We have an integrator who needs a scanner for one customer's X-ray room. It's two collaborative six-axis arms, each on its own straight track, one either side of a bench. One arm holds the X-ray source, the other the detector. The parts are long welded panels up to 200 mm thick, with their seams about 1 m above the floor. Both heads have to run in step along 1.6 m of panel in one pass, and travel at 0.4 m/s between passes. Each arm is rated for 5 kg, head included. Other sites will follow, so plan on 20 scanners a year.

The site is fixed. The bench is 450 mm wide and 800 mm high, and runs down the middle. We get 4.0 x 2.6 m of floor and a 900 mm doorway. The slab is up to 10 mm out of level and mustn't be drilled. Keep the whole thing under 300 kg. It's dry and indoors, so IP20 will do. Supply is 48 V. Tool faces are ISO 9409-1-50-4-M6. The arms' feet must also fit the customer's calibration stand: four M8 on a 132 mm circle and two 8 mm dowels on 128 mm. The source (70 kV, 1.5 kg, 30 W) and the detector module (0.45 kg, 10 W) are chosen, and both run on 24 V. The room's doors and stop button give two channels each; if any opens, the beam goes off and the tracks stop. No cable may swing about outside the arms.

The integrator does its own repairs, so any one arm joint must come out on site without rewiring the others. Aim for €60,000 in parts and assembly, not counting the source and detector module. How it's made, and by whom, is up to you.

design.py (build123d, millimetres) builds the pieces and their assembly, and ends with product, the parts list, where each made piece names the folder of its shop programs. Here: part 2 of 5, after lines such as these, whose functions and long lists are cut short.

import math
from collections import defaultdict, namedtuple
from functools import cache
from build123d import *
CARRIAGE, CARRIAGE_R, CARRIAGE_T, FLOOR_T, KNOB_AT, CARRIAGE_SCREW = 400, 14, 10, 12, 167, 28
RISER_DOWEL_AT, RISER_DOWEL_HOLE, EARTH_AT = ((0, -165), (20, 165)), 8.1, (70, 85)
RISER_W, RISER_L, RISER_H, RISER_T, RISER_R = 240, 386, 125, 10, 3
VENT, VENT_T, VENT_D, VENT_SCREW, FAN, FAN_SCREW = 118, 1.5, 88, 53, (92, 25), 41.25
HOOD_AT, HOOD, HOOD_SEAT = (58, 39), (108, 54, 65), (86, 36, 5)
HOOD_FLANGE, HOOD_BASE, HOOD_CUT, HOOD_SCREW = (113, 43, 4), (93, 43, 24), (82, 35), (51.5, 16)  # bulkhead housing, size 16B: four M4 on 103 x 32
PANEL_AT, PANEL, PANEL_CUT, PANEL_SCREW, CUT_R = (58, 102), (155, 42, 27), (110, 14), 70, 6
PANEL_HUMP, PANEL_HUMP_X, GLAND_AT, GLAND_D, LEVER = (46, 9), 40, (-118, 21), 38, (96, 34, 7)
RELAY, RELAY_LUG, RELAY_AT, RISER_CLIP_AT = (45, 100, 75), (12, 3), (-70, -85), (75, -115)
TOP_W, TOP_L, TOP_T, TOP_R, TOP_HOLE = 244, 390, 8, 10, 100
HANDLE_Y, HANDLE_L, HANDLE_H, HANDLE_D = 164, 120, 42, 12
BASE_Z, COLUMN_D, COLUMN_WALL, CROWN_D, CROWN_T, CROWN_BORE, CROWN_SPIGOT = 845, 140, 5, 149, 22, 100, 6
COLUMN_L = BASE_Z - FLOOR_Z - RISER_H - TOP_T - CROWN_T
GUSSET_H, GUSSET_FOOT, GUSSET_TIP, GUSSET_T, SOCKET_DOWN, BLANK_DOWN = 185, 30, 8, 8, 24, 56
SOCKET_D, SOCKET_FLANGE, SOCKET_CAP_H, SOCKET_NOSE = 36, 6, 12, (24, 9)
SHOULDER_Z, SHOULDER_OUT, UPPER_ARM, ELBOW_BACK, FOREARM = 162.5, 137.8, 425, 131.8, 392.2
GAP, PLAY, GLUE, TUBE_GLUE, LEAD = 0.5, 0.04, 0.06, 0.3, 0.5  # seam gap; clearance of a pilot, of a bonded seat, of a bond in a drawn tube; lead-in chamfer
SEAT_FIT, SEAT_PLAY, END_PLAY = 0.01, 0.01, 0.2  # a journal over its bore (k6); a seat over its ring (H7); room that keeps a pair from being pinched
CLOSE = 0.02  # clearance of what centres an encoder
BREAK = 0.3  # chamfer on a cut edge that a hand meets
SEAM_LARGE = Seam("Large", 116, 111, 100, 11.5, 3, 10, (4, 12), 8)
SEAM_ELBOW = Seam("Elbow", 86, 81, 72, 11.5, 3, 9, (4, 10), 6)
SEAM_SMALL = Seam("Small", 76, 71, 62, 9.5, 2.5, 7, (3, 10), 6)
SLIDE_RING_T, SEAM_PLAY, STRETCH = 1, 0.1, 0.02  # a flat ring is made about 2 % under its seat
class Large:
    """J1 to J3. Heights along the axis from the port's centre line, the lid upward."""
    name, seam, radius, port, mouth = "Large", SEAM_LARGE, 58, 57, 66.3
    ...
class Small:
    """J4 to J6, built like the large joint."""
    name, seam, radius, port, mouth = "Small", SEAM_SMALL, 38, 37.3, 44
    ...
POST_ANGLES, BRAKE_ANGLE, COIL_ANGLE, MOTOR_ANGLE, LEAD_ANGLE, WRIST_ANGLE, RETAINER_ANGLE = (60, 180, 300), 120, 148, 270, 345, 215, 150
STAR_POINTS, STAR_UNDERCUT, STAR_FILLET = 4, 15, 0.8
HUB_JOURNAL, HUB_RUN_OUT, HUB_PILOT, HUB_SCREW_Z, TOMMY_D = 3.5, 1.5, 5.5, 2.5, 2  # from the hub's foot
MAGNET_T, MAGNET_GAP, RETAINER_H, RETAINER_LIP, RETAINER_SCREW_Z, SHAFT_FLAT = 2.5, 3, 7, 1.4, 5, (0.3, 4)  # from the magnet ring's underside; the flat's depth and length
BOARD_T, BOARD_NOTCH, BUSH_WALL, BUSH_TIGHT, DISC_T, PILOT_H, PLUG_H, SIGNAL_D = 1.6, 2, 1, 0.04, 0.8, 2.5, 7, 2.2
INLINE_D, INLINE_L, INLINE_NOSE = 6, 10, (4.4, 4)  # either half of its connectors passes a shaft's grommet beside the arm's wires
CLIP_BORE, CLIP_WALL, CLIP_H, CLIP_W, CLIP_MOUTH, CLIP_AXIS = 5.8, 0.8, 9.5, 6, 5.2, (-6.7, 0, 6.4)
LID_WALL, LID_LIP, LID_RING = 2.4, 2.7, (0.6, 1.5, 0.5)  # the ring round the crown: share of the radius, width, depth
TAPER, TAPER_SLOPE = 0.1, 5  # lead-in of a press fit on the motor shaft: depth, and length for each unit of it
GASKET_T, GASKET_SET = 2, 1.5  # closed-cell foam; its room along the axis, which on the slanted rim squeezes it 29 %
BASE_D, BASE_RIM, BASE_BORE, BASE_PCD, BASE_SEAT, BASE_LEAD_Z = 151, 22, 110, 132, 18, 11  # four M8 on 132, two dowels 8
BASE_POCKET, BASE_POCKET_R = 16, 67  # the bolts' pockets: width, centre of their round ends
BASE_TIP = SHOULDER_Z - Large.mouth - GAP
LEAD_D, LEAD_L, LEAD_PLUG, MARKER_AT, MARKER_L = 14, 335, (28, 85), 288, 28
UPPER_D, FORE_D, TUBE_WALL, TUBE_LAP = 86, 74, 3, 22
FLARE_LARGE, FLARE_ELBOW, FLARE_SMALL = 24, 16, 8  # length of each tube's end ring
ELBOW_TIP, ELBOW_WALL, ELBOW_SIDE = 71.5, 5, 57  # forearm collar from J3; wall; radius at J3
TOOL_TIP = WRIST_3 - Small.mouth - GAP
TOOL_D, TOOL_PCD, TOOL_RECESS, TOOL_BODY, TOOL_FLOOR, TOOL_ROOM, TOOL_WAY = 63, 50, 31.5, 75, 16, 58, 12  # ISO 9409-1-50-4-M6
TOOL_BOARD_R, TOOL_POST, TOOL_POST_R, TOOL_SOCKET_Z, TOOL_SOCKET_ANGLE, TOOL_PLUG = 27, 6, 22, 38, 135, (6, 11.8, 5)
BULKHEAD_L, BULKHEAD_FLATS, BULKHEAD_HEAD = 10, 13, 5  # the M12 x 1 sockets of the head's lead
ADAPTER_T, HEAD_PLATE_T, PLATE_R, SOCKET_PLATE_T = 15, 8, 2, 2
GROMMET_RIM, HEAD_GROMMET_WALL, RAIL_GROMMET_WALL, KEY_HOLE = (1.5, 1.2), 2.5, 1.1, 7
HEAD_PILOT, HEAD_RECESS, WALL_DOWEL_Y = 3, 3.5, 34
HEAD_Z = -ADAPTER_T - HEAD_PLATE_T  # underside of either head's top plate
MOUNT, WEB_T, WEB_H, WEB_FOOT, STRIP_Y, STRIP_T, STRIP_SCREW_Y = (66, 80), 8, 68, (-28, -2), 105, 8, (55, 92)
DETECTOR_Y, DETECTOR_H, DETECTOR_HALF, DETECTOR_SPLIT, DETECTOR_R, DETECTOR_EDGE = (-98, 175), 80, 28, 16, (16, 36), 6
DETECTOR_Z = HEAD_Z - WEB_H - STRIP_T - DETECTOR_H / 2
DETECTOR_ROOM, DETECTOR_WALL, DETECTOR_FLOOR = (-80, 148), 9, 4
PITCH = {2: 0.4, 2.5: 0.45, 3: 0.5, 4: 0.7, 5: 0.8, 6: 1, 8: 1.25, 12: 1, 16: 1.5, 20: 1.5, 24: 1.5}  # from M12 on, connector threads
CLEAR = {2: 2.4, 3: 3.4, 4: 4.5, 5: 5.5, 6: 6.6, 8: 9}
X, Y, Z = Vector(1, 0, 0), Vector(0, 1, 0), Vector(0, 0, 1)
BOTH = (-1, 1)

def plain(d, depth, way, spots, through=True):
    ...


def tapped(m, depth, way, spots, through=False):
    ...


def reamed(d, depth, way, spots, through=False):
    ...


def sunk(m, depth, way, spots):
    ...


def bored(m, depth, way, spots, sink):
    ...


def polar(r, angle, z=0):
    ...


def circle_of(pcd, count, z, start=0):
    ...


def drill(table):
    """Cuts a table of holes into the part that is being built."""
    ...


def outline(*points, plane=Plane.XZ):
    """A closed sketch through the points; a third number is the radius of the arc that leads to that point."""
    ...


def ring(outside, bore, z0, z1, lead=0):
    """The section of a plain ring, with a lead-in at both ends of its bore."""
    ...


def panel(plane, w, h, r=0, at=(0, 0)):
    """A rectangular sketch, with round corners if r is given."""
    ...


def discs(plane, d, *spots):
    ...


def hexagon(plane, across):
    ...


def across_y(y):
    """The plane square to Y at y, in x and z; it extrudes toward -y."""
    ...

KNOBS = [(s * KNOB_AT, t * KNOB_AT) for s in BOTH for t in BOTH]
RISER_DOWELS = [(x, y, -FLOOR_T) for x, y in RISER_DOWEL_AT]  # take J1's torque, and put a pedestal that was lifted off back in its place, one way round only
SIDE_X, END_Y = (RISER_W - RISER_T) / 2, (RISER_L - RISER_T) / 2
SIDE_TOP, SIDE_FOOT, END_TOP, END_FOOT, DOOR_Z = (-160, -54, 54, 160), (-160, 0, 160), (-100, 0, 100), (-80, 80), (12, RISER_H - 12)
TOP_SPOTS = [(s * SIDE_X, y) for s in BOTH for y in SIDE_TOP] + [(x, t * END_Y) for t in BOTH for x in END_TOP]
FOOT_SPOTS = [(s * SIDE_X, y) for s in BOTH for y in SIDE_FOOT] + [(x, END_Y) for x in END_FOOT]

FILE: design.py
FLOOR_HOLES = [sunk(5, FLOOR_T, Z, [(x, y, -FLOOR_T) for x, y in FOOT_SPOTS]), plain(CLEAR[8], FLOOR_T, -Z, [(x, y, 0) for x, y in KNOBS]), plain(RISER_DOWEL_HOLE, FLOOR_T, Z, RISER_DOWELS)]
EARTH_HOLE = [tapped(4, 8, -Z, [(*EARTH_AT, 0)])]
RELAY_SPOTS = [(RELAY_AT[0], RELAY_AT[1] + t * (RELAY[1] + RELAY_LUG[0]) / 2) for t in BOTH]
FLOOR_MOUNTS = [tapped(4, 8, -Z, [(x, y, 0) for x, y in RELAY_SPOTS]), tapped(3, 6, -Z, [(*RISER_CLIP_AT, 0)])]  # for the safety relay and the harness's clip


@cache
def make_riser_floor():
    with BuildPart() as floor:
        extrude(panel(Plane.XY, CARRIAGE, CARRIAGE, CARRIAGE_R), -FLOOR_T)
        drill(FLOOR_HOLES + EARTH_HOLE + FLOOR_MOUNTS)
    return floor.part


SIDE_HOLES = [
    tapped(4, 10, -Z, [(0, y, RISER_H) for y in SIDE_TOP]), tapped(5, 11, Z, [(0, y, 0) for y in SIDE_FOOT]),
    tapped(4, 12, Y, [(0, RISER_T - RISER_L / 2, z) for z in DOOR_Z])]
HOOD_SPOTS = [(HOOD_AT[0] + s * HOOD_SCREW[0], HOOD_AT[1] + t * HOOD_SCREW[1]) for s in BOTH for t in BOTH]
PANEL_SPOTS = [(PANEL_AT[0] + s * PANEL_SCREW, PANEL_AT[1]) for s in BOTH]
CONNECTOR_HOLES = [tapped(4, RISER_T, -X, [(RISER_T / 2, y, z) for y, z in HOOD_SPOTS + PANEL_SPOTS], True), tapped(20, RISER_T, -X, [(RISER_T / 2, *GLAND_AT)], True)]


@cache
def make_riser_side(connectors=False):
    with BuildPart() as side:
        extrude(panel(Plane.YZ, RISER_L - 2 * RISER_T, RISER_H, at=(0, RISER_H / 2)), RISER_T / 2, both=True)
        if connectors:
            for cut, at in ((HOOD_CUT, HOOD_AT), (PANEL_CUT, PANEL_AT)):
                extrude(panel(Plane.YZ, *cut, CUT_R, at), RISER_T, both=True, mode=Mode.SUBTRACT)
        drill(SIDE_HOLES + CONNECTOR_HOLES * connectors)
    return side.part


VENT_SPOTS = [(s * VENT_SCREW, RISER_H / 2 + t * VENT_SCREW) for s in BOTH for t in BOTH]
FAN_SPOTS = [(s * FAN_SCREW, RISER_H / 2 + t * FAN_SCREW) for s in BOTH for t in BOTH]
DOOR_SPOTS = [(s * SIDE_X, z) for s in BOTH for z in DOOR_Z]
END_HOLES = [tapped(4, 10, -Z, [(x, 0, RISER_H) for x in END_TOP]), tapped(3, RISER_T, Y, [(x, -RISER_T / 2, z) for x, z in VENT_SPOTS], True)]
END_FOOT_HOLES = [tapped(5, 11, Z, [(x, 0, 0) for x in END_FOOT])]
DOOR_HOLES = [plain(CLEAR[4], RISER_T, Y, [(x, -RISER_T / 2, z) for x, z in DOOR_SPOTS]), tapped(4, RISER_T, Y, [(x, -RISER_T / 2, z) for x, z in FAN_SPOTS], True)]


@cache
def make_riser_end(door=False):
    """Its outside faces -y. The door carries the fan, and is screwed to the sides, not the floor, so that it comes off in place."""
    with BuildPart() as end:
        extrude(panel(Plane.XZ, RISER_W, RISER_H, at=(0, RISER_H / 2)), RISER_T / 2, both=True)
        fillet(end.edges().filter_by(Axis.Z).group_by(Axis.Y)[0], RISER_R)
        extrude(discs(Plane.XZ, VENT_D, (0, RISER_H / 2)), RISER_T, both=True, mode=Mode.SUBTRACT)
        drill(END_HOLES + (DOOR_HOLES if door else END_FOOT_HOLES))
    return end.part


@cache
def make_vent_grille():
    with BuildPart() as grille:
        with BuildSketch():
            RectangleRounded(VENT, VENT, 3)
            with GridLocations(33, 8, 3, 12):
                SlotOverall(30, 3, mode=Mode.SUBTRACT)
            with GridLocations(2 * VENT_SCREW, 2 * VENT_SCREW, 2, 2):
                Circle(CLEAR[3] / 2, mode=Mode.SUBTRACT)
        extrude(amount=VENT_T)
    return grille.part


@cache
def make_fan(size, t, pitch):
    """Frame, hub and blades as one, with a guard's struts"""
    with BuildPart() as fan:
        extrude(panel(Plane.XY, size, size, 5), t)
        extrude(discs(Plane.XY, size - 4), t, mode=Mode.SUBTRACT)
        extrude(discs(Plane.XY, size * 0.4), t - 2)
        with BuildSketch():
            with PolarLocations(size * 0.33, 4, 45):
                Rectangle(size * 0.33, 3)
        extrude(amount=2)
        with BuildSketch(Plane.XY.offset(4)):
            with PolarLocations(size * 0.3, 7):
                Rectangle(size * 0.3, 2, rotation=25)
        extrude(amount=t - 7)
        drill([plain(CLEAR[4], t, Z, [(s * pitch, u * pitch, 0) for s in BOTH for u in BOTH])])
    return fan.part


HOOD_HOLES = [plain(CLEAR[4], HOOD_FLANGE[2], -Z, [(s * HOOD_SCREW[0], t * HOOD_SCREW[1], HOOD_FLANGE[2]) for s in BOTH for t in BOTH])]
PANEL_HOLES = [bored(4, PANEL[2], -Z, [(s * PANEL_SCREW, 0, PANEL[2]) for s in BOTH], PANEL[2] - 10)]


@cache
def make_heavy_connector():
    """Bulkhead housing with its insert; x along the track, y up, z out of the wall."""
    with BuildPart() as housing:
        extrude(panel(Plane.XY, *HOOD_FLANGE[:2], 3), HOOD_FLANGE[2])
        extrude(panel(Plane.XY, *HOOD_BASE[:2], 5), HOOD_BASE[2])
        extrude(panel(Plane.XY.offset(HOOD_BASE[2]), *HOOD_SEAT[:2], 4), HOOD_SEAT[2])
        extrude(panel(Plane.XY, HOOD_CUT[0] - 6, HOOD_CUT[1] - 6, 4), -RISER_T - 6)
        drill(HOOD_HOLES)
    return housing.part


@cache
def make_locking_lever():
    """Shut over the hood's top; its pivots are left out"""
    (w, length, t), root = LEVER, 14
    with BuildPart() as lever:
        extrude(panel(across_y(HOOD[1] / 2 + 0.1), w, length, 4, (0, root + length / 2)), -t)
        extrude(panel(across_y(HOOD[1] / 2 + 0.1), w - 18, length - 16, 3, (0, root + length / 2)), -t, mode=Mode.SUBTRACT)
        extrude(panel(across_y(HOOD_BASE[1] / 2), w - 18, 8, at=(0, root + 4)), -t)
    return lever.part


@cache
def make_connector_hood():
    """With its gland."""
    (w, h, out), foot = HOOD, Plane.XY.offset(HOOD_BASE[2])
    with BuildPart() as connector:
        extrude(panel(foot, w, h, 6), out - HOOD_BASE[2])
        fillet(connector.edges().group_by(Axis.Z)[-1], 4)
        extrude(panel(foot, *HOOD_SEAT[:2], 4), HOOD_SEAT[2], mode=Mode.SUBTRACT)
        gland = Plane((-w / 2, -4, 43), z_dir=-X)
        extrude(hexagon(gland, 36), 10)
        extrude(discs(gland, 32), 26)
        extrude(hexagon(gland.offset(26), 33), 16)
        extrude(discs(gland.offset(42), 26), 6)
        extrude(discs(gland.offset(36), 15), 12, mode=Mode.SUBTRACT)
    return connector.part


@cache
def make_data_panel():
    w, h, t = PANEL
    with BuildPart() as data:
        extrude(panel(Plane.XY, w, h, 4), t)
        for s in BOTH:
            extrude(panel(Plane.XY.offset(t), PANEL_HUMP[0], 2 * PANEL_HUMP[1], 6, (s * PANEL_HUMP_X, h / 2)), 3 - t)
        chamfer(data.edges().group_by(Axis.Z)[-1], 2)
        extrude(panel(Plane.XY, PANEL_CUT[0] - 4, PANEL_CUT[1] - 2, 5), -RISER_T - 6)
        with BuildSketch(Plane.XY.offset(t)):
            with GridLocations(27, 0, 4, 1):
                Rectangle(14, 20)
        extrude(amount=-11, mode=Mode.SUBTRACT)
        drill(PANEL_HOLES)
    return data.part


RELAY_HOLES = [plain(CLEAR[4], RELAY_LUG[1], -Z, [(x, y, RELAY_LUG[1]) for x, y in RELAY_SPOTS])]


@cache
def make_safety_relay():
    """Its plug-in terminals face +x: inputs in the upper row, outputs in the lower"""
    (w, length, h), (lug, t) = RELAY, RELAY_LUG
    with BuildPart() as relay:
        extrude(panel(Plane.XY, w, length, 2, RELAY_AT), h)
        chamfer(relay.edges().group_by(Axis.Z)[-1], 1)
        extrude(panel(Plane.XY, 2 * lug, length + 2 * lug, 3, RELAY_AT), t)
        drill(RELAY_HOLES)
    return relay.part


HANDLE_SPOTS = [(s * HANDLE_L / 2, t * HANDLE_Y) for s in BOTH for t in BOTH]
TOP_HOLES = [  # over the fixed walls, over the door, and for the handles
    *[sunk(4, TOP_T, -Z, [(x, y, TOP_T) for x, y in TOP_SPOTS if (y == -END_Y) == door]) for door in (False, True)], plain(CLEAR[5], TOP_T, -Z, [(x, y, TOP_T) for x, y in HANDLE_SPOTS])]


@cache
def make_top_plate():
    with BuildPart() as plate:
        extrude(panel(Plane.XY, TOP_W, TOP_L, TOP_R), TOP_T)
        extrude(discs(Plane.XY, TOP_HOLE), TOP_T, mode=Mode.SUBTRACT)
        drill(TOP_HOLES)
    return plate.part


HANDLE_HOLES = [tapped(5, 12, Z, [(s * HANDLE_L / 2, 0, 0) for s in BOTH])]


@cache
def make_handle():
    x, top, bend = HANDLE_L / 2, HANDLE_H - HANDLE_D / 2, 16
    with BuildPart() as handle:
        with BuildLine(Plane.XZ):
            FilletPolyline((-x, 0), (-x, top), (x, top), (x, 0), radius=bend)
        sweep(discs(Plane.XY, HANDLE_D, (-x, 0)))
        drill(HANDLE_HOLES)
    return handle.part


@cache
def make_knob():
    with BuildPart() as knob:
        revolve(outline((0, -20), (3.4, -20), (4, -19.4), (4, 0), (9, 0), (9, 14), (18, 20), (18, 27), (15, 30), (0, 30)), Axis.Z)
        with BuildSketch(Plane.XY.offset(14)):
            with PolarLocations(21, 5):
                Circle(7.5)
        extrude(amount=16, mode=Mode.SUBTRACT)
    return knob.part


COLUMN_HOLES = [tapped(m, COLUMN_WALL + 1, -X, [(COLUMN_D / 2, 0, COLUMN_L - down)], True) for m, down in ((20, SOCKET_DOWN), (16, BLANK_DOWN))]


@cache
def make_column():
    with BuildPart() as column:
        revolve(ring(COLUMN_D, COLUMN_D - 2 * COLUMN_WALL, 0, COLUMN_L), Axis.Z)
        drill(COLUMN_HOLES)
    return column.part


BASE_BOLTS, BASE_DOWELS = circle_of(BASE_PCD, 4, 0, 45), circle_of(BASE_PCD - 4, 2, 0, 90)
CROWN_HOLES = [tapped(8, 14, -Z, BASE_BOLTS), reamed(8, 10, -Z, BASE_DOWELS)]


def crown_section():
    r, bore, spigot = CROWN_D / 2, CROWN_BORE / 2, COLUMN_D / 2 - COLUMN_WALL - 0.3
    foot = -CROWN_T - CROWN_SPIGOT
    return outline((bore + LEAD, 0), (bore, -LEAD), (bore, foot), (spigot - 1, foot), (spigot, foot + 1), (spigot, -CROWN_T), (r - BREAK, -CROWN_T), (r, BREAK - CROWN_T), (r, -LEAD), (r - LEAD, 0))


@cache
def make_column_flange():
    with BuildPart() as flange:
        revolve(crown_section(), Axis.Z)
        drill(CROWN_HOLES)
    return flange.part


@cache
def make_gusset():
    relief = 5  # clears the column's weld
    with BuildPart() as gusset:
        extrude(outline((relief, 0), (GUSSET_FOOT, 0), (GUSSET_FOOT, relief), (GUSSET_TIP, GUSSET_H), (0, GUSSET_H), (0, relief)), GUSSET_T / 2, both=True)
    return gusset.part


@cache
def make_socket(m, d, out, back):
    """A round panel socket with a fine thread; its shoulder is z = 0."""
    with BuildPart() as socket:
        revolve(outline((0, -back), (m / 2, -back), (m / 2, 0), (d / 2, 0), (d / 2, out - 1), (d / 2 - 1, out), (d / 3, out), (d / 3, out / 2), (0, out / 2)), Axis.Z)
    return socket.part


@cache
def make_head_socket():
    """A service port that carries data only. Its shoulder is z = 0, and its nose is threaded for the cap."""
    (nose, length), r = SOCKET_NOSE, SOCKET_D / 2
    end = SOCKET_FLANGE + length
    with BuildPart() as socket:
        revolve(outline((0, -10), (10, -10), (10, 0), (r, 0), (r, SOCKET_FLANGE - 1), (r - 1, SOCKET_FLANGE), (nose / 2, SOCKET_FLANGE), (nose / 2, end), (9, end), (9, SOCKET_FLANGE), (0, SOCKET_FLANGE)), Axis.Z)
    return socket.part


@cache
def make_socket_cap():
    with BuildPart() as cap:
        extrude(discs(Plane.XY, SOCKET_D), SOCKET_CAP_H)
        chamfer(cap.edges().filter_by(GeomType.CIRCLE), 1)
        extrude(discs(Plane.XY, SOCKET_NOSE[0]), SOCKET_NOSE[1] + GAP, mode=Mode.SUBTRACT)
        extrude(discs(Plane.XY.offset(SOCKET_CAP_H), SOCKET_D / 2), -1, mode=Mode.SUBTRACT)
    return cap.part


@cache
def make_dome(m, d, out, back):
    """A panel lamp or a blanking plug with a round head; its shoulder is z = 0."""
    with BuildPart() as dome:
        revolve(outline((0, -back), (m / 2, -back), (m / 2, 0), (d / 2, 0), (d / 2, out), (0, out)), Axis.Z)
        fillet(dome.edges().group_by(Axis.Z)[-1], 0.7 * out)
    return dome.part


# ================================================================== arm: seams (the collar's tip is z = 0, the collar below it)
def seam_rays(seam):
    return [Vector(polar(1, 360 * (k + 0.5) / seam.count)) for k in range(seam.count)]


def collar_holes(seam, at):
    """Countersunk holes round a collar whose tip lies at the place given."""
    plane, wall = Plane(at), (seam.band - seam.bore) / 2 + 0.1
    return [sunk(seam.screw[0], wall, plane.origin - plane.from_local_coords(ray), [plane.from_local_coords(ray * seam.band / 2 - Z * seam.width / 2)]) for ray in seam_rays(seam)]


def spigot_holes(seam, bore, z=0):
    return [tapped(seam.screw[0], (seam.bore - bore) / 2 + 0.2, -ray, [ray * seam.bore / 2 + Z * (z - seam.width / 2)], True) for ray in seam_rays(seam)]


def collar(seam, z):
    """From the foot of a collar's band, over its tip at height z, to the floor of its bore."""
    band, bore = seam.band / 2, seam.bore / 2
    return [(band, z - seam.width), (band, z), (bore + LEAD, z), (bore, z - LEAD), (bore, z - seam.width - GAP)]


def spigot(seam, bore, z):
    """From the mouth of a spigot's bore, over its end, up to its shoulder at height z."""
    r, end = (seam.bore - SEAM_PLAY) / 2, z - seam.width
    return [(bore / 2 + LEAD, end), (r - LEAD, end), (r, end + LEAD), (r, z)]


def ring_seat(seam):
    return seam.band / 2 + SLIDE_RING_T


@cache
def make_slide_ring(seam):
    with BuildPart() as band:
        revolve(ring(2 * ring_seat(seam), seam.band, 0.1 - seam.width, -0.1), Axis.Z)
    return band.part


@cache
def make_flat_ring(seam):
    """Drawn with its free bore and its stretched outside"""
    with BuildPart() as band:
        revolve(ring(seam.outside + 0.7, max(round(2 * ring_seat(seam) * (1 - STRETCH), 1), seam.band + 0.1), seam.lip - seam.ring, seam.lip), Axis.Z)
    return band.part


# ================================================================== arm: joint housings, lids
def slanted(z, tilt):
    """A plane through the axis at height z that rises toward the port."""
    return Plane((0, 0, z), x_dir=Rot(0, -tilt, 0).x_axis.direction, z_dir=Rot(0, -tilt, 0).z_axis.direction)


def port_place(housing):
    return Pos(housing.tip, 0, 0) * Rot(0, 90, 0)


def oval(z, tilt, r):
    """Where a cylinder of radius r meets the slanted plane."""
    with BuildSketch(slanted(z, tilt)) as sketch:
        Ellipse(r / math.cos(math.radians(tilt)), r)
    return sketch.sketch


@cache
def housing_body(housing, beyond=10):
    """The barrel and its port, blended, with ends that run on past their seams."""
    J = housing.size
    with BuildPart() as body:
        extrude(discs(Plane.XY.offset(-J.mouth - housing.drop - beyond).rotated((0, 0, 180)), 2 * J.radius), 4 * J.radius)
        extrude(discs(Plane.YZ.rotated((90, 0, 0)), 2 * J.port), housing.tip + beyond)
        fillet([e for e in body.edges() if e.geom_type == GeomType.BSPLINE], J.blend)
    return body.part


def barrel_steps(housing):
    """The barrel's bores from its mouth inward: diameter and the height of the shoulder that ends it."""
    J = housing.size
    steps = [(J.case_d + 0.4, J.case[1]), (J.body_d, J.case[2] + J.shield_t), (J.stator_d, J.stack[1]), (J.stator_d - 3, J.bulkhead[0]), (J.bearing_d + SEAT_PLAY, J.bulkhead[0] + J.bearing_w), (J.bearing_d - 3, J.bulkhead[1])]
    return [(d, z - housing.drop) for d, z in steps]


@cache
def port_pocket(housing):
    """The cast hollow of the port, which leads the wires up past the motor to the board"""
    J = housing.size
    with BuildPart() as pocket:
        extrude(discs(Plane.YZ.offset(J.pocket_x), J.pocket), 2 * housing.tip)
        waist = J.case[2] + 4 - housing.drop
        revolve(outline((0, -2 * J.radius), (J.radius, -2 * J.radius), (J.radius, waist - J.radius + J.core), (J.core, waist), (J.core, 2 * J.radius), (0, 2 * J.radius)), Axis.Z, mode=Mode.SUBTRACT)
        fillet([e for e in pocket.edges() if e.bounding_box().max.X < housing.tip], 2)
    return pocket.part


def brake_spots(J, z):
    """The solenoid's two screws."""
    length, width, _ = J.solenoid
    return [Vector(brake_r(J) + length / 2, s * (width / 2 + J.solenoid_screw[0] + 0.5), z).rotate(Axis.Z, BRAKE_ANGLE) for s in BOTH]


def brake_r(J):
    return J.star_d / 2 + 1.5


def housing_holes(housing):
    """Those drilled from the mouth, from the lid's side (the last lets the motor's plug through), and round the collar."""
    J, drop = housing.size, housing.drop
    floor = J.bulkhead[1] - drop
    deep = J.bulkhead[1] - J.bulkhead[0]
    return (
        [tapped(J.case_screw[0], J.case_screw[1] - (J.case[1] - J.case[0]) + 1.5, Z, circle_of(J.case_pcd, J.case_count, J.case[1] - drop, 180 / J.case_count))],
        [tapped(3, 6, -Z, [polar(J.post_r, a, floor) for a in POST_ANGLES]), tapped(J.solenoid_screw[0], J.solenoid_screw[1] - 0.5, -Z, brake_spots(J, floor)), plain(J.lead_hole, deep, -Z, [polar(J.lead_r, LEAD_ANGLE, floor)])],
        collar_holes(J.seam, port_place(housing)))


@cache
def make_housing(housing):
    J, seam, far = housing.size, housing.size.seam, 3 * housing.size.radius
    mouth = -J.mouth - housing.drop
    steps = barrel_steps(housing)
    bores = [(steps[0][0] / 2, mouth)] + [point for (d, z), (next_d, _) in zip(steps, steps[1:]) for point in ((d / 2, z), (next_d / 2, z))] + [(steps[-1][0] / 2, steps[-1][1])]
    with BuildPart() as casting:
        add(housing_body(housing))
        split(bisect_by=slanted(J.rim, J.slope), keep=Keep.BOTTOM)
        revolve(outline((0, mouth - far), (J.radius + 1, mouth - far), (J.radius + 1, mouth + seam.lip - GAP), (ring_seat(seam), mouth + seam.lip - GAP), (ring_seat(seam), mouth), *bores, (J.room, steps[-1][1]), (J.room, far), (0, far)), Axis.Z, mode=Mode.SUBTRACT)
        seat, under = steps[4][0] / 2, steps[3][1]
        revolve(outline((0, under), (seat + LEAD, under), (seat, under + LEAD), (0, under + LEAD)), Axis.Z, mode=Mode.SUBTRACT)
        add(port_pocket(housing), mode=Mode.SUBTRACT)
        tip = [(J.radius + 2, housing.tip - seam.width), *collar(seam, housing.tip), (0, housing.tip - seam.width - GAP), (0, far), (J.radius + 2, far)]
        revolve(outline(*[(x, r) for r, x in tip]), Axis.X, mode=Mode.SUBTRACT)
        drill(sum(housing_holes(housing), []))
    return casting.part


def board_z(J):
    return J.bulkhead[1] + J.posts[0]


def lid_seat(J):
    return board_z(J) + BOARD_T + J.posts[1]


def lid_body(J, wall=0):
    rows = [(J.rim + GASKET_SET + rise - wall * (k > 1) * (0.4 + 0.2 * min(k - 2, 3)), tilt, r - wall * (1 - 0.2 * max(k - 2, 0))) for k, (rise, tilt, r) in enumerate(J.lid)]
    rows[0] = (rows[0][0] + wall, *rows[0][1:])
    return Solid.make_loft([oval(*row).wire() for row in rows])


@cache
def make_lid(J):
    rim, lip, seat = J.rim + GASKET_SET, J.room - 0.4, lid_seat(J)
    wells = [polar(J.post_r, a)[:2] for a in POST_ANGLES]
    with BuildPart() as room:
        add(lid_body(J, LID_WALL))
        extrude(oval(rim - 3, J.slope, lip - 1.8), 3.1 + LID_WALL, dir=Z)
        extrude(discs(Plane.XY.offset(seat), 10, *wells), J.radius, mode=Mode.SUBTRACT)
    share, width, deep = LID_RING
    with BuildPart() as groove:
        revolve(ring(2 * share * J.radius + width, 2 * share * J.radius - width, rim + J.lid[-1][0] / 2, 2 * J.radius), Axis.Z)
        add(lid_body(J).moved(Pos(0, 0, -deep)), mode=Mode.SUBTRACT)
    rise, tilt, r = J.lid[1]
    with BuildPart() as band:  # the line between the rim's band and the crown
        extrude(oval(rim + rise, tilt, r + 2), width / 2, both=True)
        extrude(oval(rim + rise, tilt, r - deep), width / 2, both=True, mode=Mode.SUBTRACT)
    with BuildPart() as lid:
        add(lid_body(J))
        add([groove.part, band.part], mode=Mode.SUBTRACT)
        extrude(oval(rim, J.slope, lip), LID_LIP, dir=-Z)
        add(room.part, mode=Mode.SUBTRACT)
        extrude(discs(Plane.XY.offset(seat + 2), 6.6, *wells), J.radius, mode=Mode.SUBTRACT)
        extrude(discs(Plane.XY.offset(seat), CLEAR[3], *wells), 2, mode=Mode.SUBTRACT)
    return lid.part


@cache
def make_lid_gasket(J):
    with BuildPart() as gasket:
        with BuildSketch():
            add(oval(0, J.slope, J.radius + 0.3).rotate(Axis.Y, J.slope))
            add(oval(0, J.slope, J.room).rotate(Axis.Y, J.slope), mode=Mode.SUBTRACT)
        extrude(amount=GASKET_T)
    return gasket.part


# ================================================================== arm: inside a joint
def roller_track(J, play=0):
    """The crossed rollers' ridge on the output ring, from below to above."""
    r, mid = J.output_d / 2 + play, (J.case[0] + J.case[1]) / 2
    return [(r, mid - 2.5), (r + 2.5, mid), (r, mid + 2.5)]


@cache
def make_reducer_case(J):
    """Outer ring of the crossed roller bearing, and circular spline."""
    front, back, end = J.case
    spline = end - J.cup_d / 6
    with BuildPart() as case:
        revolve(outline(
            (J.output_d / 2 + 0.1, front), (J.case_d / 2, front), (J.case_d / 2, back), ((J.body_d - PLAY) / 2, back), ((J.body_d - PLAY) / 2, end - LEAD), (J.body_d / 2 - LEAD, end),
            (J.cup_d / 2 + 0.1, end), (J.cup_d / 2 + 0.1, spline), (J.cup_d / 2 + 3, spline), (J.cup_d / 2 + 3, back), (J.output_d / 2 + 0.1, back - 0.9), *roller_track(J, 0.1)[::-1]), Axis.Z)
        drill([plain(CLEAR[J.case_screw[0]], back - front, Z, circle_of(J.case_pcd, J.case_count, front, 180 / J.case_count))])
    return case.part


def flange_spots(J, z):
    return circle_of(J.flange_pcd, J.flange_count, z)


def dowel_spot(J, z):
    return [polar(J.flange_pcd / 2, 180 / J.flange_count, z)]


def output_holes(J):
    return [tapped(J.flange_screw[0], J.flange_screw[1] - J.web + 1.5, Z, flange_spots(J, J.face)), reamed(J.dowel[0], J.dowel[1] / 2 + 0.5, Z, dowel_spot(J, J.face))]


@cache
def make_reducer_output(J):
    """Inner ring of the crossed roller bearing, and flexspline cup."""
    top, way, cup = J.case[1] - 1, J.hollow[0] / 2 + 0.5, J.cup_d / 2
    with BuildPart() as output:
        revolve(outline(
            (J.pilot_d / 2, J.face), (J.output_d / 2, J.face), *roller_track(J), (J.output_d / 2, top), (cup, top), (cup, J.case[2] - 1), (cup - 0.7, J.case[2] - 1), (cup - 0.7, top + 1),
            (way, top + 1), (way, J.face + PILOT_H + GAP), (J.pilot_d / 2, J.face + PILOT_H + GAP)), Axis.Z)
        drill(output_holes(J))
    return output.part


def generator_z(J):
    return J.case[2] - 1.5 - J.cup_d // 7, J.case[2] - 1.5


@cache
def make_wave_generator(J):
    """The oval cam in its thin ball bearing, with a hub for the shaft seal. It comes loose with its gear, and is drawn round"""
    (z0, z1), r, (seal_d, seal_w) = generator_z(J), J.cup_d / 2 - 0.8, J.seal
    with BuildPart() as generator:
        revolve(ring(seal_d + 4, seal_d, z0 - seal_w, z0), Axis.Z)
        revolve(outline((0, z0), (r - 4, z0), (r - 4, z0 + 1), (r - 1, z0 + 1), (r - 1, z0), (r, z0), (r, z1), (r - 1, z1), (r - 1, z1 - 1), (r - 4, z1 - 1), (r - 4, z1), (0, z1)), Axis.Z)
        with BuildSketch(Plane.XY.offset(z0)):
            Circle((J.end_d - J.tight) / 2)
            Rectangle(J.end_d, J.flats + PLAY, mode=Mode.INTERSECT)
        extrude(amount=z1 - z0, mode=Mode.SUBTRACT)
    return generator.part


@cache
def make_shaft_seal(J):
    """Its lip runs on the hollow shaft and faces the cup: it keeps the gear's grease from the brake and the code disc."""
    (outside, width), z = J.seal, generator_z(J)[0]
    r, lip = outside / 2 + 0.05, J.hollow[0] / 2 - 0.05
    with BuildPart() as seal:
        revolve(outline((r, z - width), (r, z), (lip + 0.6, z), (lip, z - width + 1), (lip + 0.5, z - width), (lip + 1.2, z - width), (lip + 1.2, z - 1), (r - 1, z - 1), (r - 1, z - width)), Axis.Z)
    return seal.part


def flange_section(J):
    seam, tip, bore = J.seam, -J.mouth - GAP, (J.hollow[0] + GLUE) / 2
    lip, back, web, pilot = seam.bore / 2 + 2, J.case[0] - J.case_screw[0] - 1.5, J.face - J.web, (J.pilot_d - PLAY) / 2
    return outline(
        (J.hollow[1] / 2, web + LEAD), (J.hollow[1] / 2 + LEAD, web), (J.rim_bore / 2, web), (J.rim_bore / 2, tip - seam.width + LEAD), *spigot(seam, J.rim_bore, tip), (lip, tip), (lip, back), (J.output_d / 2, back), (J.output_d / 2, J.face),
        (pilot, J.face), (pilot, J.face + PILOT_H - LEAD), (pilot - LEAD, J.face + PILOT_H), (bore + LEAD, J.face + PILOT_H), (bore, J.face + PILOT_H - LEAD), (bore, web + 1.5), (J.hollow[1] / 2, web + 1.5))


def flange_holes(J):
    return [plain(CLEAR[J.flange_screw[0]], J.web, Z, flange_spots(J, J.face - J.web)), reamed(J.dowel[0], J.web, Z, dowel_spot(J, J.face - J.web), True), *spigot_holes(J.seam, J.rim_bore, -J.mouth - GAP)]


@cache
def make_output_flange(J):
    with BuildPart() as flange:
        revolve(flange_section(J), Axis.Z)
        drill(flange_holes(J))
    return flange.part


def magnet_z(J):
    return board_z(J) + BOARD_T + MAGNET_GAP


def hollow_z(J):
    return J.face - J.web + 1.5, magnet_z(J) + RETAINER_H


def hollow_section(J, stock=0):
    """Its outside is ground, and its ends lead into the seal and the bush."""
    (z0, z1), r, bore, lead = hollow_z(J), J.hollow[0] / 2 + stock, J.hollow[1] / 2, LEAD + stock
    return outline((bore, z0), (r - lead, z0), (r, z0 + lead), (r, z1 - lead), (r - lead, z1), (bore, z1))


@cache
def make_hollow_shaft(J):
    """Carries the wires, and the output's angle back to the absolute encoder. It is bonded in a jig, square to its flange; its far end runs in the board's bush."""
    deep, length = SHAFT_FLAT
    with BuildPart() as shaft:
        revolve(hollow_section(J), Axis.Z)
        extrude(panel(Plane.XY.offset(hollow_z(J)[1]), 2 * deep, J.hollow[0], at=(J.hollow[0] / 2, 0)), -length, mode=Mode.SUBTRACT)
    return shaft.part


@cache
def make_shaft_bush(J):
    """Pressed into the drive board from below: it centres the board and its reader on the hollow shaft, and steadies the shaft."""
    (flange, length), bore, foot = J.bush, J.hollow[0] + CLOSE, board_z(J) - BUSH_WALL
    with BuildPart() as bush:
        revolve(ring(J.hollow[0] + 2 * BUSH_WALL + BUSH_TIGHT, bore, foot, foot + length), Axis.Z)
        revolve(ring(flange, bore, foot, board_z(J)), Axis.Z)
    return bush.part


def front_bearing_z(J):
    return J.case[2] + 1


def hub_z(J):
    return J.star_z + J.star_t + J.spring_fitted

def motor_shaft_section(J, stock=0):
    """Its gear end and two journals are ground, and stock is what the lathe leaves on them; the other end is threaded for the hub."""
    (start, shoulder), top, neck = generator_z(J), hub_z(J) + J.hub_h, hub_z(J) + HUB_JOURNAL
    bore, thread_r, journal, seat = J.shaft_bore / 2, J.end_d / 2, (J.journal + SEAT_FIT) / 2 + stock, J.seat_d / 2
    end, front, stop, relief = thread_r + stock, front_bearing_z(J) + J.bearing_w, J.stack[1] + 1, 0.3 + stock
    taper, run = TAPER + stock, (TAPER + stock) * TAPER_SLOPE
    return outline(
        (bore, start), (end - relief, start), (end, start + relief), (end, shoulder), (journal - taper, shoulder), (journal, shoulder + run), (journal, front), (seat - LEAD, front), (seat, front + LEAD),
        (seat, stop), (seat + 1, stop), (seat + 1, stop + 1.5), (seat - LEAD, stop + 1.5), (seat - LEAD, J.bulkhead[0]), (journal, J.bulkhead[0]), (journal, neck - run), (journal - taper, neck), (thread_r, neck),
        (thread_r, top - LEAD), (thread_r - LEAD, top), (bore, top))


@cache
def make_motor_shaft(J):
    start, shoulder = generator_z(J)
    with BuildPart() as shaft:
        revolve(motor_shaft_section(J), Axis.Z)
        for s in BOTH:
            extrude(panel(Plane.XY.offset(start), J.end_d, 2, at=(0, s * (J.flats / 2 + 1))), shoulder - start, mode=Mode.SUBTRACT)
    return shaft.part


def shield_section(J):
    """It is bonded where the bearings set it, clear of both the gear and the housing's shoulder."""
    z, rim, r, seat = J.case[2] + END_PLAY, J.case[2] + J.shield_t - END_PLAY, (J.body_d - PLAY) / 2, (J.bearing_d + SEAT_PLAY) / 2
    foot, top = front_bearing_z(J), front_bearing_z(J) + J.bearing_w
    return outline((seat - 1.5, z), (r, z), (r, rim - LEAD), (r - LEAD, rim), (seat + 3, rim), (seat + 3, top), (seat + LEAD, top), (seat, top - LEAD), (seat, foot), (seat - 1.5, foot))


@cache
def make_end_shield(J):
    with BuildPart() as shield:
        revolve(shield_section(J), Axis.Z)
    return shield.part


@cache
def make_bearing_ring(J, outer):
    """Half of a thin ball bearing; the balls are drawn as a ridge of the outer ring, in the inner ring's groove."""
    w, far = J.bearing_w, (J.bearing_d if outer else J.journal) / 2
    r = J.journal / 2 + 0.16 * (J.bearing_d - J.journal) + 0.05 * outer
    with BuildPart() as half:
        revolve(outline((far, 0), (far, w), (r, w), (r, 0.65 * w), (r - 0.1 * w, w / 2), (r, 0.35 * w), (r, 0)), Axis.Z)
        chamfer(half.edges().filter_by(GeomType.CIRCLE).group_by(SortBy.RADIUS)[-outer], 0.3)
    return half.part


@cache
def make_stator(J):
    z0, z1 = J.stack
    with BuildPart() as stator:
        revolve(ring(J.stator_d - GLUE, J.stator_bore, z0, z1), Axis.Z)
        revolve(ring(J.stator_d - 5, J.stator_bore + 3, z0 - J.winding, z1 + J.winding), Axis.Z)
    return stator.part


@cache
def make_rotor(J):
    with BuildPart() as rotor:
        revolve(ring(J.stator_bore - 1, J.seat_d + GLUE, J.stack[0] - 1, J.stack[1] + 1), Axis.Z)
    return rotor.part


def friction_section(J):
    return ring(J.journal + 0.3 * (J.bearing_d - J.journal), J.journal + 0.1, J.bulkhead[0] + J.bearing_w, J.star_z)


@cache
def make_friction_ring(J):
    with BuildPart() as seat:
        revolve(friction_section(J), Axis.Z)
    return seat.part


@cache
def make_brake_star(J):
    """It slips between friction ring and disc spring when the pin catches one of its points. Their flanks are undercut, and lie square against the pin.
    At full speed a gap takes over 3 ms to pass, in which the pin's spring drives it through its whole stroke."""
    half, foot = J.star_tip / 2, J.star_root / 2 - 1
    tip = math.sqrt((J.star_d / 2) ** 2 - half ** 2)
    waist = half - (tip - foot) * math.tan(math.radians(STAR_UNDERCUT))
    with BuildPart() as star:
        with BuildSketch(Plane.XY.offset(J.star_z)) as shape:
            Circle(J.star_root / 2)
            with PolarLocations(0, STAR_POINTS, BRAKE_ANGLE + 180 / STAR_POINTS):
                Polygon((foot, -waist), (tip, -half), (tip, half), (foot, waist), align=None)
            fillet([v for v in shape.vertices() if math.hypot(v.X, v.Y) < J.star_root / 2 + 0.1 and abs(v.Y) > 0.1], STAR_FILLET)
            Circle(J.journal / 2 + 0.15, mode=Mode.SUBTRACT)
        extrude(amount=J.star_t)
    return star.part


def spring_size(J):
    return J.star_root - 2, J.journal + 0.4


@cache
def make_disc_spring(J):
    """At its free height: its inner edge presses on the star, its outer edge on the hub."""
    (outside, bore), t = spring_size(J), J.spring_t
    low = hub_z(J) - (J.spring_fitted + J.spring_free) / 2
    high = low + J.spring_free
    with BuildPart() as spring:
        revolve(outline((bore / 2, low), (outside / 2, high - t), (outside / 2, high), (bore / 2, low + t)), Axis.Z)
    return spring.part


def hub_section(J, bore=None):
    """A nut that is centred on the journal. It is screwed down on the disc spring until the star slips at the joint's slip torque, and then locked."""
    z, r, pilot, neck, thread_r = hub_z(J), J.star_root / 2, (J.journal + SEAT_FIT + CLOSE) / 2, J.end_d / 2 + 2, (bore or J.end_d) / 2
    seat, top = z + J.disc_z - DISC_T, z + J.hub_h
    return outline((pilot, z), (r, z), (r, seat), (neck, seat), (neck, top), (thread_r, top), (thread_r, z + HUB_PILOT), (pilot, z + HUB_PILOT))


def hub_holes(J):
    """The set screw's, which a key reaches through the port, and two for a hook spanner."""
    r, z = J.star_root / 2, hub_z(J) + HUB_SCREW_Z
    wall = r - J.journal / 2 + 0.2
    return [tapped(3, wall, -X, [(r, 0, z)], True), *[plain(TOMMY_D, wall, -s * Y, [(0, s * r, z)]) for s in BOTH]]


@cache
def make_encoder_hub(J):
    with BuildPart() as hub:
        revolve(hub_section(J), Axis.Z)
        drill(hub_holes(J))
    return hub.part


@cache
def make_code_disc(J):
    top = hub_z(J) + J.disc_z
    with BuildPart() as disc:
        revolve(ring(J.disc_d, J.end_d + 4 + GLUE, top - DISC_T, top), Axis.Z)
    return disc.part


@cache
def make_magnet_ring(J):
    with BuildPart() as magnet:
        revolve(ring(J.magnet_d, J.hollow[0] + 4 + CLOSE, magnet_z(J), magnet_z(J) + MAGNET_T), Axis.Z)
    return magnet.part


def retainer_section(J):
    z, end, (outside, bore) = magnet_z(J), hollow_z(J)[1], J.hollow
    r, fit, top, mouth = outside / 2, (outside + CLOSE) / 2, end + RETAINER_LIP, 1.2
    return outline((fit, z), (r + 2, z), (r + 2, z + MAGNET_T), (r + 4, z + MAGNET_T), (r + 4, top), (bore / 2 + mouth, top), (bore / 2, top - mouth, -mouth), (bore / 2, end), (fit, end))


def retainer_holes(J):
    return [tapped(3, 4.2, -X, [(J.hollow[0] / 2 + 4, 0, magnet_z(J) + RETAINER_SCREW_Z)], True)]


@cache
def make_cable_retainer(J):
    """Caps the hollow shaft with a round edge for the wires, and carries the magnet ring. Its set screw bears on the shaft's flat, so it comes off and goes back at the same angle."""
    with BuildPart() as retainer:
        revolve(retainer_section(J), Axis.Z)
        drill(retainer_holes(J))
    return retainer.part


@cache
def make_solenoid(J):
    """Spring-return case on the bulkhead, along x; drawn powered, with its pin drawn back."""
    (length, width, high), m, floor, near = J.solenoid, J.solenoid_screw[0], J.bulkhead[1], brake_r(J)
    axis = Plane.YZ.offset(near).shift_origin((near, 0, J.star_z + J.star_t / 2))
    with BuildPart() as case:
        extrude(panel(Plane.XY.offset(floor), length, width, 1, (near + length / 2, 0)), high)
        extrude(panel(Plane.XY.offset(floor), 2 * m + 1, width + 4 * m + 2, 1, (near + length / 2, 0)), 1.5)
        extrude(discs(axis, J.pin_d + 0.06), length - 1, mode=Mode.SUBTRACT)
        extrude(discs(axis.offset(length / 2 - J.stroke / 2), J.pin_d + 2.56), length / 2 + J.stroke / 2 - 1, mode=Mode.SUBTRACT)
        drill([plain(CLEAR[m], 1.5, Z, [spot.rotate(Axis.Z, -BRAKE_ANGLE) for spot in brake_spots(J, floor)])])
    return case.part


@cache
def make_brake_pin(J):
    length, near = J.solenoid[0], brake_r(J)
    axis = Plane.YZ.offset(near).shift_origin((near, 0, J.star_z + J.star_t / 2))
    with BuildPart() as pin:
        extrude(discs(axis.offset(-0.5), J.pin_d), length - 0.5)
        extrude(discs(axis.offset(length / 2 + J.stroke / 2), J.pin_d + 2.5), length / 2 - J.stroke / 2 - 1)
    return pin.part


@cache
def make_standoff(length):
    """M3, male below z = 0, female above."""
    with BuildPart() as post:
        extrude(hexagon(Plane.XY, 5), length)
        extrude(discs(Plane.XY, 3), -5)
        extrude(discs(Plane.XY.offset(length), 3), -min(7, length - 1), mode=Mode.SUBTRACT)
    return post.part


def board_parts(J):
    """What is soldered to a drive board as a piece of its own: place, size (along the radius, across, high), and whether it hangs underneath.
    The round plugs pass through the hollow shafts and their grommets. The wrist's is fused, and used on J3."""
    return {
        "shaft plug": (J.socket_x, 180, (J.plug_d, J.plug_d, PLUG_H), False),
        "port plug": (J.socket_x, 0, (J.plug_d, J.plug_d, PLUG_H), False),
        **({"wrist plug": (J.socket_x, WRIST_ANGLE, (Small.plug_d, Small.plug_d, PLUG_H), False)} if J is Large else {}),
        "motor plug": (J.motor_plug_r, MOTOR_ANGLE, (*J.motor_plug, 5), False),
        "brake plug": (J.board_r - 8, COIL_ANGLE, (4, 6, 4), False),
        "optical reader": (J.disc_d / 2 - 2.5, 135, (5, 6, board_z(J) - hub_z(J) - J.disc_z - 1), True),
        "magnetic reader": (J.magnet_d / 2 - 1, 90, (4, 5, 2), False)}


def round_plugs(J):
    """Which of them carry the harness, and the joint size whose wires they take."""
    return {"shaft plug": J, "port plug": J, **({"wrist plug": Small} if J is Large else {})}


def power_poles(size):
    return [(-1, s * size.pole_pitch / 2) for s in BOTH]


def plug_outline(plane, a, b):
    """Round or oblong, with a flat that polarises it."""
    reach = a / 2 - 0.5 if a == b else (a + b) / math.sqrt(8) - 0.8
    with BuildSketch(plane) as sketch:
        Circle(a / 2) if a == b else RectangleRounded(a, b, 0.5)
        with PolarLocations(reach + 1, 1, 45):
            Rectangle(2, a + b, mode=Mode.SUBTRACT)
    return sketch.sketch


@cache
def make_board_part(J, which):
    r, angle, (a, b, high), under = board_parts(J)[which]
    foot = Plane(polar(r, angle, board_z(J) + (-high if under else BOARD_T)), x_dir=polar(1, angle))
    with BuildPart() as part:
        extrude(plug_outline(foot, a, b) if "plug" in which else panel(foot, a, b, 0.5), high)
    return part.part


@cache
def make_drive_board(J):
    """The harness and the motor's lead come up past its flat, the brake's lead through its notch."""
    with BuildPart() as board:
        with BuildSketch():
            Circle(J.board_r)
            with Locations((J.board_flat + J.board_r, 0)):
                Rectangle(2 * J.board_r, 2 * J.board_r, mode=Mode.SUBTRACT)
            with PolarLocations(J.board_r, 1, COIL_ANGLE):
                Circle(BOARD_NOTCH, mode=Mode.SUBTRACT)
            Circle(J.hollow[0] / 2 + BUSH_WALL, mode=Mode.SUBTRACT)
            with Locations(*[polar(J.post_r, a)[:2] for a in POST_ANGLES]):
                Circle(1.6, mode=Mode.SUBTRACT)
            for which, size in round_plugs(J).items():
                with PolarLocations(J.socket_x, 1, board_parts(J)[which][1]), Locations(*power_poles(size)):
                    Circle(size.pole_hole / 2, mode=Mode.SUBTRACT)
            with PolarLocations(J.motor_plug_r, 1, MOTOR_ANGLE), GridLocations(0, J.wire_d, 1, 3):
                Circle(J.pin_hole / 2, mode=Mode.SUBTRACT)
        extrude(amount=BOARD_T)
    return board.part


def nose(plane):
    """The keyed nose of a harness plug; every socket has its hollow."""
    return plug_outline(plane, INLINE_NOSE[0], INLINE_NOSE[0])


@cache
def make_harness_plug():
    """It meets its socket at z = 0"""
    with BuildPart() as plug:
        extrude(discs(Plane.XY, INLINE_D), INLINE_L)
        chamfer(plug.edges().group_by(Axis.Z)[-1], LEAD)
        extrude(nose(Plane.XY), -INLINE_NOSE[1])
    return plug.part


@cache
def make_harness_socket():
    with BuildPart() as socket:
        extrude(discs(Plane.XY, INLINE_D), -INLINE_L)
        chamfer(socket.edges().group_by(Axis.Z)[0], LEAD)
        extrude(nose(Plane.XY), -INLINE_NOSE[1], mode=Mode.SUBTRACT)
    return socket.part


@cache
def make_bulkhead_socket(head, face):
    """Takes a harness plug at the height face: at its head or at its thread's end. Its shoulder is z = 0"""
    with BuildPart() as socket:
        extrude(discs(Plane.XY, TOOL_WAY), -BULKHEAD_L)
        extrude(hexagon(Plane.XY, BULKHEAD_FLATS), head)
        extrude(nose(Plane((0, 0, face), X, Z * face)), -INLINE_NOSE[1], mode=Mode.SUBTRACT)
    return socket.part


@cache
def make_harness_clip():
    """Pushed over a standoff; its jaws hold a plug and its socket clear of the board, and take the harness's twist off the contacts"""
    x, _, z = CLIP_AXIS
    with BuildPart() as clip:
        extrude(discs(Plane.XY, CLIP_BORE + 2 * CLIP_WALL), CLIP_H)
        extrude(discs(Plane.XZ, INLINE_D + 2 * CLIP_WALL, (x, z)), CLIP_W / 2, both=True)
        extrude(discs(Plane.XY, CLIP_BORE), 2 * CLIP_H, mode=Mode.SUBTRACT)
        extrude(discs(Plane.XZ, INLINE_D, (x, z)), CLIP_W, both=True, mode=Mode.SUBTRACT)
        extrude(panel(Plane.XY.offset(z), CLIP_MOUTH, 2 * CLIP_W, at=(x, 0)), INLINE_D, mode=Mode.SUBTRACT)
    return clip.part


# ================================================================== arm: base, tubes, elbow, tool flange
BASE_NECK = BASE_TIP - SEAM_LARGE.width
BASE_TOP_HOLES = [plain(8.5, BASE_SEAT, -Z, [(x, y, BASE_SEAT) for x, y, _ in BASE_BOLTS])]
BASE_HOLES = [reamed(8, 10, Z, BASE_DOWELS), tapped(16, (BASE_D - BASE_BORE) / 2 + 0.6, -X, [(BASE_D / 2, 0, BASE_LEAD_Z)], True), *collar_holes(SEAM_LARGE, Pos(0, 0, BASE_TIP))]


def base_section():
    r, neck, way, top = BASE_D / 2, SEAM_LARGE.outside / 2, SEAM_LARGE.bore / 2 - 3, BASE_NECK
    return outline(
        (BASE_BORE / 2, 0), (r - 1, 0), (r, 1), (r, BASE_RIM), (neck, top, -220), *collar(SEAM_LARGE, BASE_TIP), (way, top - GAP), (way, top - 8), (BASE_BORE / 2, top - 36))


@cache
def make_arm_base():
    with BuildPart() as base:
        revolve(base_section(), Axis.Z)
        with BuildSketch(Plane.XY.offset(BASE_SEAT)):
            with PolarLocations(BASE_POCKET_R + BASE_POCKET / 2, 4, 45):
                SlotCenterToCenter(BASE_POCKET, BASE_POCKET)
        extrude(amount=BASE_TIP, mode=Mode.SUBTRACT)
        drill(BASE_TOP_HOLES + BASE_HOLES)
    return base.part


@cache
def make_base_lead():
    """The arm's lead with its moulded M16 spigot and strain relief, along z from the base's side."""
    with BuildPart() as lead:
        revolve(outline((0, -19), (8, -19), (8, 0), (9.5, 0), (9.5, 12), (LEAD_D / 2, 16), (LEAD_D / 2, LEAD_L), (0, LEAD_L)), Axis.Z)
    return lead.part


@cache
def make_lead_plug():
    r, length = LEAD_PLUG[0] / 2, LEAD_PLUG[1]
    with BuildPart() as plug:
        revolve(outline((0, 0), (r - 5, 0), (r - 1, 8), (r - 1, 42), (r - 3, 42), (r - 3, 46), (r, 46), (r, length - 1), (r - 1, length), (r - 4, length), (r - 4, length - 6), (0, length - 6)), Axis.Z)
        extrude(discs(Plane.XY.offset(12), 6, *[spot[:2] for spot in circle_of(2 * r + 2, 8, 0)]), 26, mode=Mode.SUBTRACT)  # the grip's flutes
    return plug.part


def end_ring_bore(seam, tube):
    return min(seam.bore - 12, tube - 2 * TUBE_WALL - 6)


def end_ring_section(seam, tube, flare):
    """A spigot for the seam, a flare that runs into the tube's outside, and a lap that is bonded into its bore."""
    bore, lap, end, r = end_ring_bore(seam, tube), tube / 2 - TUBE_WALL - TUBE_GLUE / 2, flare + TUBE_LAP, seam.outside / 2
    mouth, step = max(bore, seam.bore - 14), r - tube / 2
    curve = (tube / 2, flare, math.ceil((step ** 2 + (flare - seam.lip - 2) ** 2) / (2 * step))) if step > 2 else (tube / 2, flare)
    recess = [(bore / 2, 0), (mouth / 2, 0)] * (mouth > bore)
    return outline(
        *spigot(seam, mouth, 0), (ring_seat(seam), 0), (ring_seat(seam), seam.lip), (r, seam.lip), (r, seam.lip + 2), curve, (lap, flare), (lap, end - 1), (lap - 1, end), (bore / 2, end), *recess, (mouth / 2, LEAD - seam.width))


UPPER_RING, ELBOW_RING, WRIST_RING = (SEAM_LARGE, UPPER_D, FLARE_LARGE), (SEAM_ELBOW, FORE_D, FLARE_ELBOW), (SEAM_SMALL, FORE_D, FLARE_SMALL)


def end_ring_holes(seam, tube, flare):
    return spigot_holes(seam, max(end_ring_bore(seam, tube), seam.bore - 14))


@cache
def make_end_ring(seam, tube, flare):
    with BuildPart() as end:
        revolve(end_ring_section(seam, tube, flare), Axis.Z)
        drill(end_ring_holes(seam, tube, flare))
    return end.part


def arm_tube_section(d, length):
    """Its faced ends set the rings square."""
    return ring(d, d - 2 * TUBE_WALL, 0, length, LEAD)


@cache
def make_arm_tube(d, length):
    with BuildPart() as tube:
        revolve(arm_tube_section(d, length), Axis.Z)
    return tube.part


ELBOW_Z = -Large.mouth - GAP
ELBOW_SEAMS = ((SEAM_LARGE, Pos(0, 0, ELBOW_Z)), (SEAM_ELBOW, Pos(ELBOW_TIP, 0, -ELBOW_BACK) * Rot(0, 90, 0)))


def elbow_bend(wall=0):
    """A quarter bend that narrows from the foot of J3's collar to the foot of the forearm's; with a wall, its hollow."""
    top, reach, side = ELBOW_Z - SEAM_LARGE.width, ELBOW_TIP - SEAM_ELBOW.width, SEAM_ELBOW.outside / 2
    sections = []
    for t in (math.radians(a) for a in range(0, 91, 15)):
        throat = Vector(ELBOW_SIDE + (reach - ELBOW_SIDE) * (1 - math.cos(t)), 0, top - (top + ELBOW_BACK - side) * math.sin(t))
        back = Vector(reach - (reach + ELBOW_SIDE) * math.cos(t), 0, top - (top + ELBOW_BACK + side) * math.sin(t))
        across, thick = throat - back, wall * (1 + 0.8 * math.cos(2 * t) ** 2)  # thicker at the collars
        sections.append(discs(Plane((throat + back) / 2, x_dir=across, z_dir=Y.cross(across)), across.length - 2 * thick))
    return Solid.make_loft([section.wire() for section in sections])


ELBOW_HOLES = [h for seam, at in ELBOW_SEAMS for h in collar_holes(seam, at)]


@cache
def make_elbow():
    with BuildPart() as elbow:
        add(elbow_bend())
        for seam, at in ELBOW_SEAMS:
            extrude(discs(Plane(at), seam.band), -seam.width)
        for seam, at in ELBOW_SEAMS:
            revolve(at * outline((0, 0), *collar(seam, 0)[2:], (0, -seam.width - GAP)), Axis(at.position, at.z_axis.direction), mode=Mode.SUBTRACT)
        add(elbow_bend(ELBOW_WALL), mode=Mode.SUBTRACT)
        drill(ELBOW_HOLES)
    return elbow.part


TOOL_BOLTS, TOOL_DOWEL, TOOL_POSTS = circle_of(TOOL_PCD, 4, 0, 45), [polar(TOOL_PCD / 2, 90)], circle_of(2 * TOOL_POST_R, 2, TOOL_FLOOR)
TOOL_RAY = Vector(polar(1, TOOL_SOCKET_ANGLE))
TOOL_HOLES = [
    tapped(6, 9, Z, TOOL_BOLTS), reamed(6, 7, Z, TOOL_DOWEL), tapped(3, 6, -Z, TOOL_POSTS),
    tapped(8, (TOOL_BODY - TOOL_ROOM) / 2 + 0.3, -TOOL_RAY, [TOOL_RAY * TOOL_BODY / 2 + Z * TOOL_SOCKET_Z], True), *collar_holes(SEAM_SMALL, Pos(0, 0, TOOL_TIP)),
    tapped(TOOL_WAY, BULKHEAD_L, Z, [(0, 0, TOOL_FLOOR - BULKHEAD_L)], True)]


def tool_flange_section():
    r, body, recess, way, deep, top = TOOL_D / 2, TOOL_BODY / 2, TOOL_RECESS / 2, (TOOL_WAY - PITCH[TOOL_WAY]) / 2, TOOL_FLOOR - BULKHEAD_L, TOOL_TIP - SEAM_SMALL.width
    return outline(
        (way, deep), (recess, deep), (recess, LEAD), (recess + LEAD, 0), (r - LEAD, 0), (r, LEAD), (r, 6.5), (body - 2, 8.5), (body, 12), (body, top), *collar(SEAM_SMALL, TOOL_TIP),
        (TOOL_ROOM / 2, top - GAP), (TOOL_ROOM / 2, TOOL_FLOOR), (way, TOOL_FLOOR))


@cache
def make_tool_flange():
    with BuildPart() as flange:
        revolve(tool_flange_section(), Axis.Z)
        drill(TOOL_HOLES)
    return flange.part


TOOL_PLUGS = {"Tool bus plug": (0, -17), "Tool plug": (0, 17)}


@cache
def make_tool_board():
    """Lies in the tool flange"""
    with BuildPart() as board:
        with BuildSketch():
            Circle(TOOL_BOARD_R)
            Circle(4, mode=Mode.SUBTRACT)
            with Locations(*[spot[:2] for spot in TOOL_POSTS]):
                Circle(1.6, mode=Mode.SUBTRACT)
        extrude(amount=BOARD_T)
    return board.part


@cache
def make_tool_plug(a, b, high):
    with BuildPart() as plug:
        extrude(plug_outline(Plane.XY.rotated((0, 0, 90)), a, b), high)
    return plug.part


# ================================================================== heads
def head_bolts(z):
    return [(x, y, z) for x, y, _ in TOOL_BOLTS]


ADAPTER_HOLES = [plain(CLEAR[6], ADAPTER_T, -Z, head_bolts(0)), reamed(6, ADAPTER_T, -Z, TOOL_DOWEL, True)]


def adapter_section():
    """It hands the flange's ISO 9409-1 pilot on to the head's plate, and one diamond pin clocks all three."""
    r, pilot, way, foot = TOOL_D / 2, (TOOL_RECESS - PLAY) / 2, TOOL_WAY / 2, -ADAPTER_T - HEAD_PILOT
    return outline(
        (way, foot), (pilot - LEAD, foot), (pilot, foot + LEAD), (pilot, -ADAPTER_T), (r - LEAD, -ADAPTER_T), (r, LEAD - ADAPTER_T), (r, -LEAD), (r - LEAD, 0), (pilot, 0), (pilot, 4), (pilot - 1, 5), (way, 5))


@cache
def make_head_adapter():
    with BuildPart() as adapter:
        revolve(adapter_section(), Axis.Z)
        drill(ADAPTER_HOLES)
    return adapter.part


@cache
def make_grommet(hole, length, wall):
    """Its rim lies under z = 0."""
    with BuildPart() as grommet:
        revolve(ring(hole * (1 + STRETCH), hole - 2 * wall, 0, length), Axis.Z)
        revolve(ring(hole + 2 * GROMMET_RIM[0], hole - 2 * wall, -GROMMET_RIM[1], 0), Axis.Z)
    return grommet.part


HEAD_PLATE_HOLES = [plain(CLEAR[6], HEAD_PLATE_T, -Z, head_bolts(-ADAPTER_T)), plain(TOOL_WAY, HEAD_PLATE_T, -Z, [(0, 0, -ADAPTER_T)])]
HEAD_DOWEL_HOLE = [reamed(6, HEAD_PLATE_T, -Z, [(x, y, -ADAPTER_T) for x, y, _ in TOOL_DOWEL], True)]
WEB_Y, WEB_TOP_X, WEB_FOOT_X, STRIP_X = (MOUNT[1] - WEB_T) / 2 - 1, (-22, 22), (-22, -8), sum(WEB_FOOT) / 2
MOUNT_SPOTS = [(x, s * WEB_Y) for x in WEB_TOP_X for s in BOTH]
MOUNT_HOLES = HEAD_PLATE_HOLES + [sunk(3, HEAD_PLATE_T, -Z, [(x, y, -ADAPTER_T) for x, y in MOUNT_SPOTS])]


def head_recess():
    return discs(Plane.XY.offset(-ADAPTER_T), TOOL_RECESS)


@cache
def make_detector_mount():
    with BuildPart() as plate:
        extrude(panel(Plane.XY.offset(HEAD_Z), *MOUNT, PLATE_R), HEAD_PLATE_T)
        extrude(head_recess(), -HEAD_RECESS, mode=Mode.SUBTRACT)
        drill(MOUNT_HOLES + HEAD_DOWEL_HOLE)
    return plate.part


WEB_HOLES = [tapped(3, 10, -Z, [(x, 0, HEAD_Z) for x in WEB_TOP_X]), tapped(3, 10, Z, [(x, 0, HEAD_Z - WEB_H) for x in WEB_FOOT_X])]


def web_outline():
    half, (a, b) = MOUNT[0] / 2, WEB_FOOT
    with BuildSketch(Plane.XZ) as shape:
        with Locations((0, HEAD_Z)):
            Polygon((-half, 0), (-half, 20 - WEB_H), (a, -WEB_H), (b, -WEB_H), (b, -42), (half, -20), (half, 0), align=None)
        fillet(shape.vertices().filter_by_position(Axis.Y, HEAD_Z - 45, HEAD_Z - 15), 8)
    return shape.sketch


@cache
def make_detector_web():
    with BuildPart() as web:
        extrude(web_outline(), WEB_T / 2, both=True)
        drill(WEB_HOLES)
    return web.part


STRIP_Z, DETECTOR_TOP = HEAD_Z - WEB_H, DETECTOR_Z + DETECTOR_H / 2
STRIP_SPOTS = [(x, s * WEB_Y) for x in WEB_FOOT_X for s in BOTH]
STRIP_HOLES = [
    sunk(3, STRIP_T, Z, [(x, y, DETECTOR_TOP) for x, y in STRIP_SPOTS]), sunk(5, STRIP_T, -Z, [(STRIP_X, y, STRIP_Z) for y in STRIP_SCREW_Y]),
    plain(KEY_HOLE, STRIP_T, -Z, [(x, y, STRIP_Z) for x, y, _ in TOOL_BOLTS if x < 0]), plain(BULKHEAD_FLATS + 3, STRIP_T, -Z, [(STRIP_X, 0, STRIP_Z)])]  # for the key, and for the detector's inlet


def strip_outline():
    return panel(Plane.XY.offset(STRIP_Z), WEB_FOOT[1] - WEB_FOOT[0], STRIP_Y + MOUNT[1] / 2, PLATE_R, (STRIP_X, (STRIP_Y - MOUNT[1] / 2) / 2))


@cache
def make_detector_strip():
    with BuildPart() as strip:
        extrude(strip_outline(), -STRIP_T)
        drill(STRIP_HOLES)
    return strip.part


def detector_outline(x):
    (a, b), half = DETECTOR_Y, DETECTOR_H / 2
    with BuildSketch(Plane.YZ.offset(x)) as shape:
        with Locations(((a + b) / 2, DETECTOR_Z)):
            Rectangle(b - a, 2 * half)
        for end, r in zip((0, -1), DETECTOR_R):
            fillet(shape.vertices().group_by(Axis.X)[end], r)
    return shape.sketch


DETECTOR_SCREWS = [(y, DETECTOR_Z + s * z) for y, z in ((-85, 26), (157, 12)) for s in BOTH]
MODULE_SCREWS = [(y, DETECTOR_Z) for y in (-45, 115)]
DETECTOR_WAY = (STRIP_X, 0, DETECTOR_TOP)
SHELL_BACK_HOLES = [
    bored(4, DETECTOR_HALF + DETECTOR_SPLIT, X, [(-DETECTOR_HALF, y, z) for y, z in DETECTOR_SCREWS], 15), sunk(4, DETECTOR_FLOOR, X, [(-DETECTOR_HALF, y, z) for y, z in MODULE_SCREWS])]
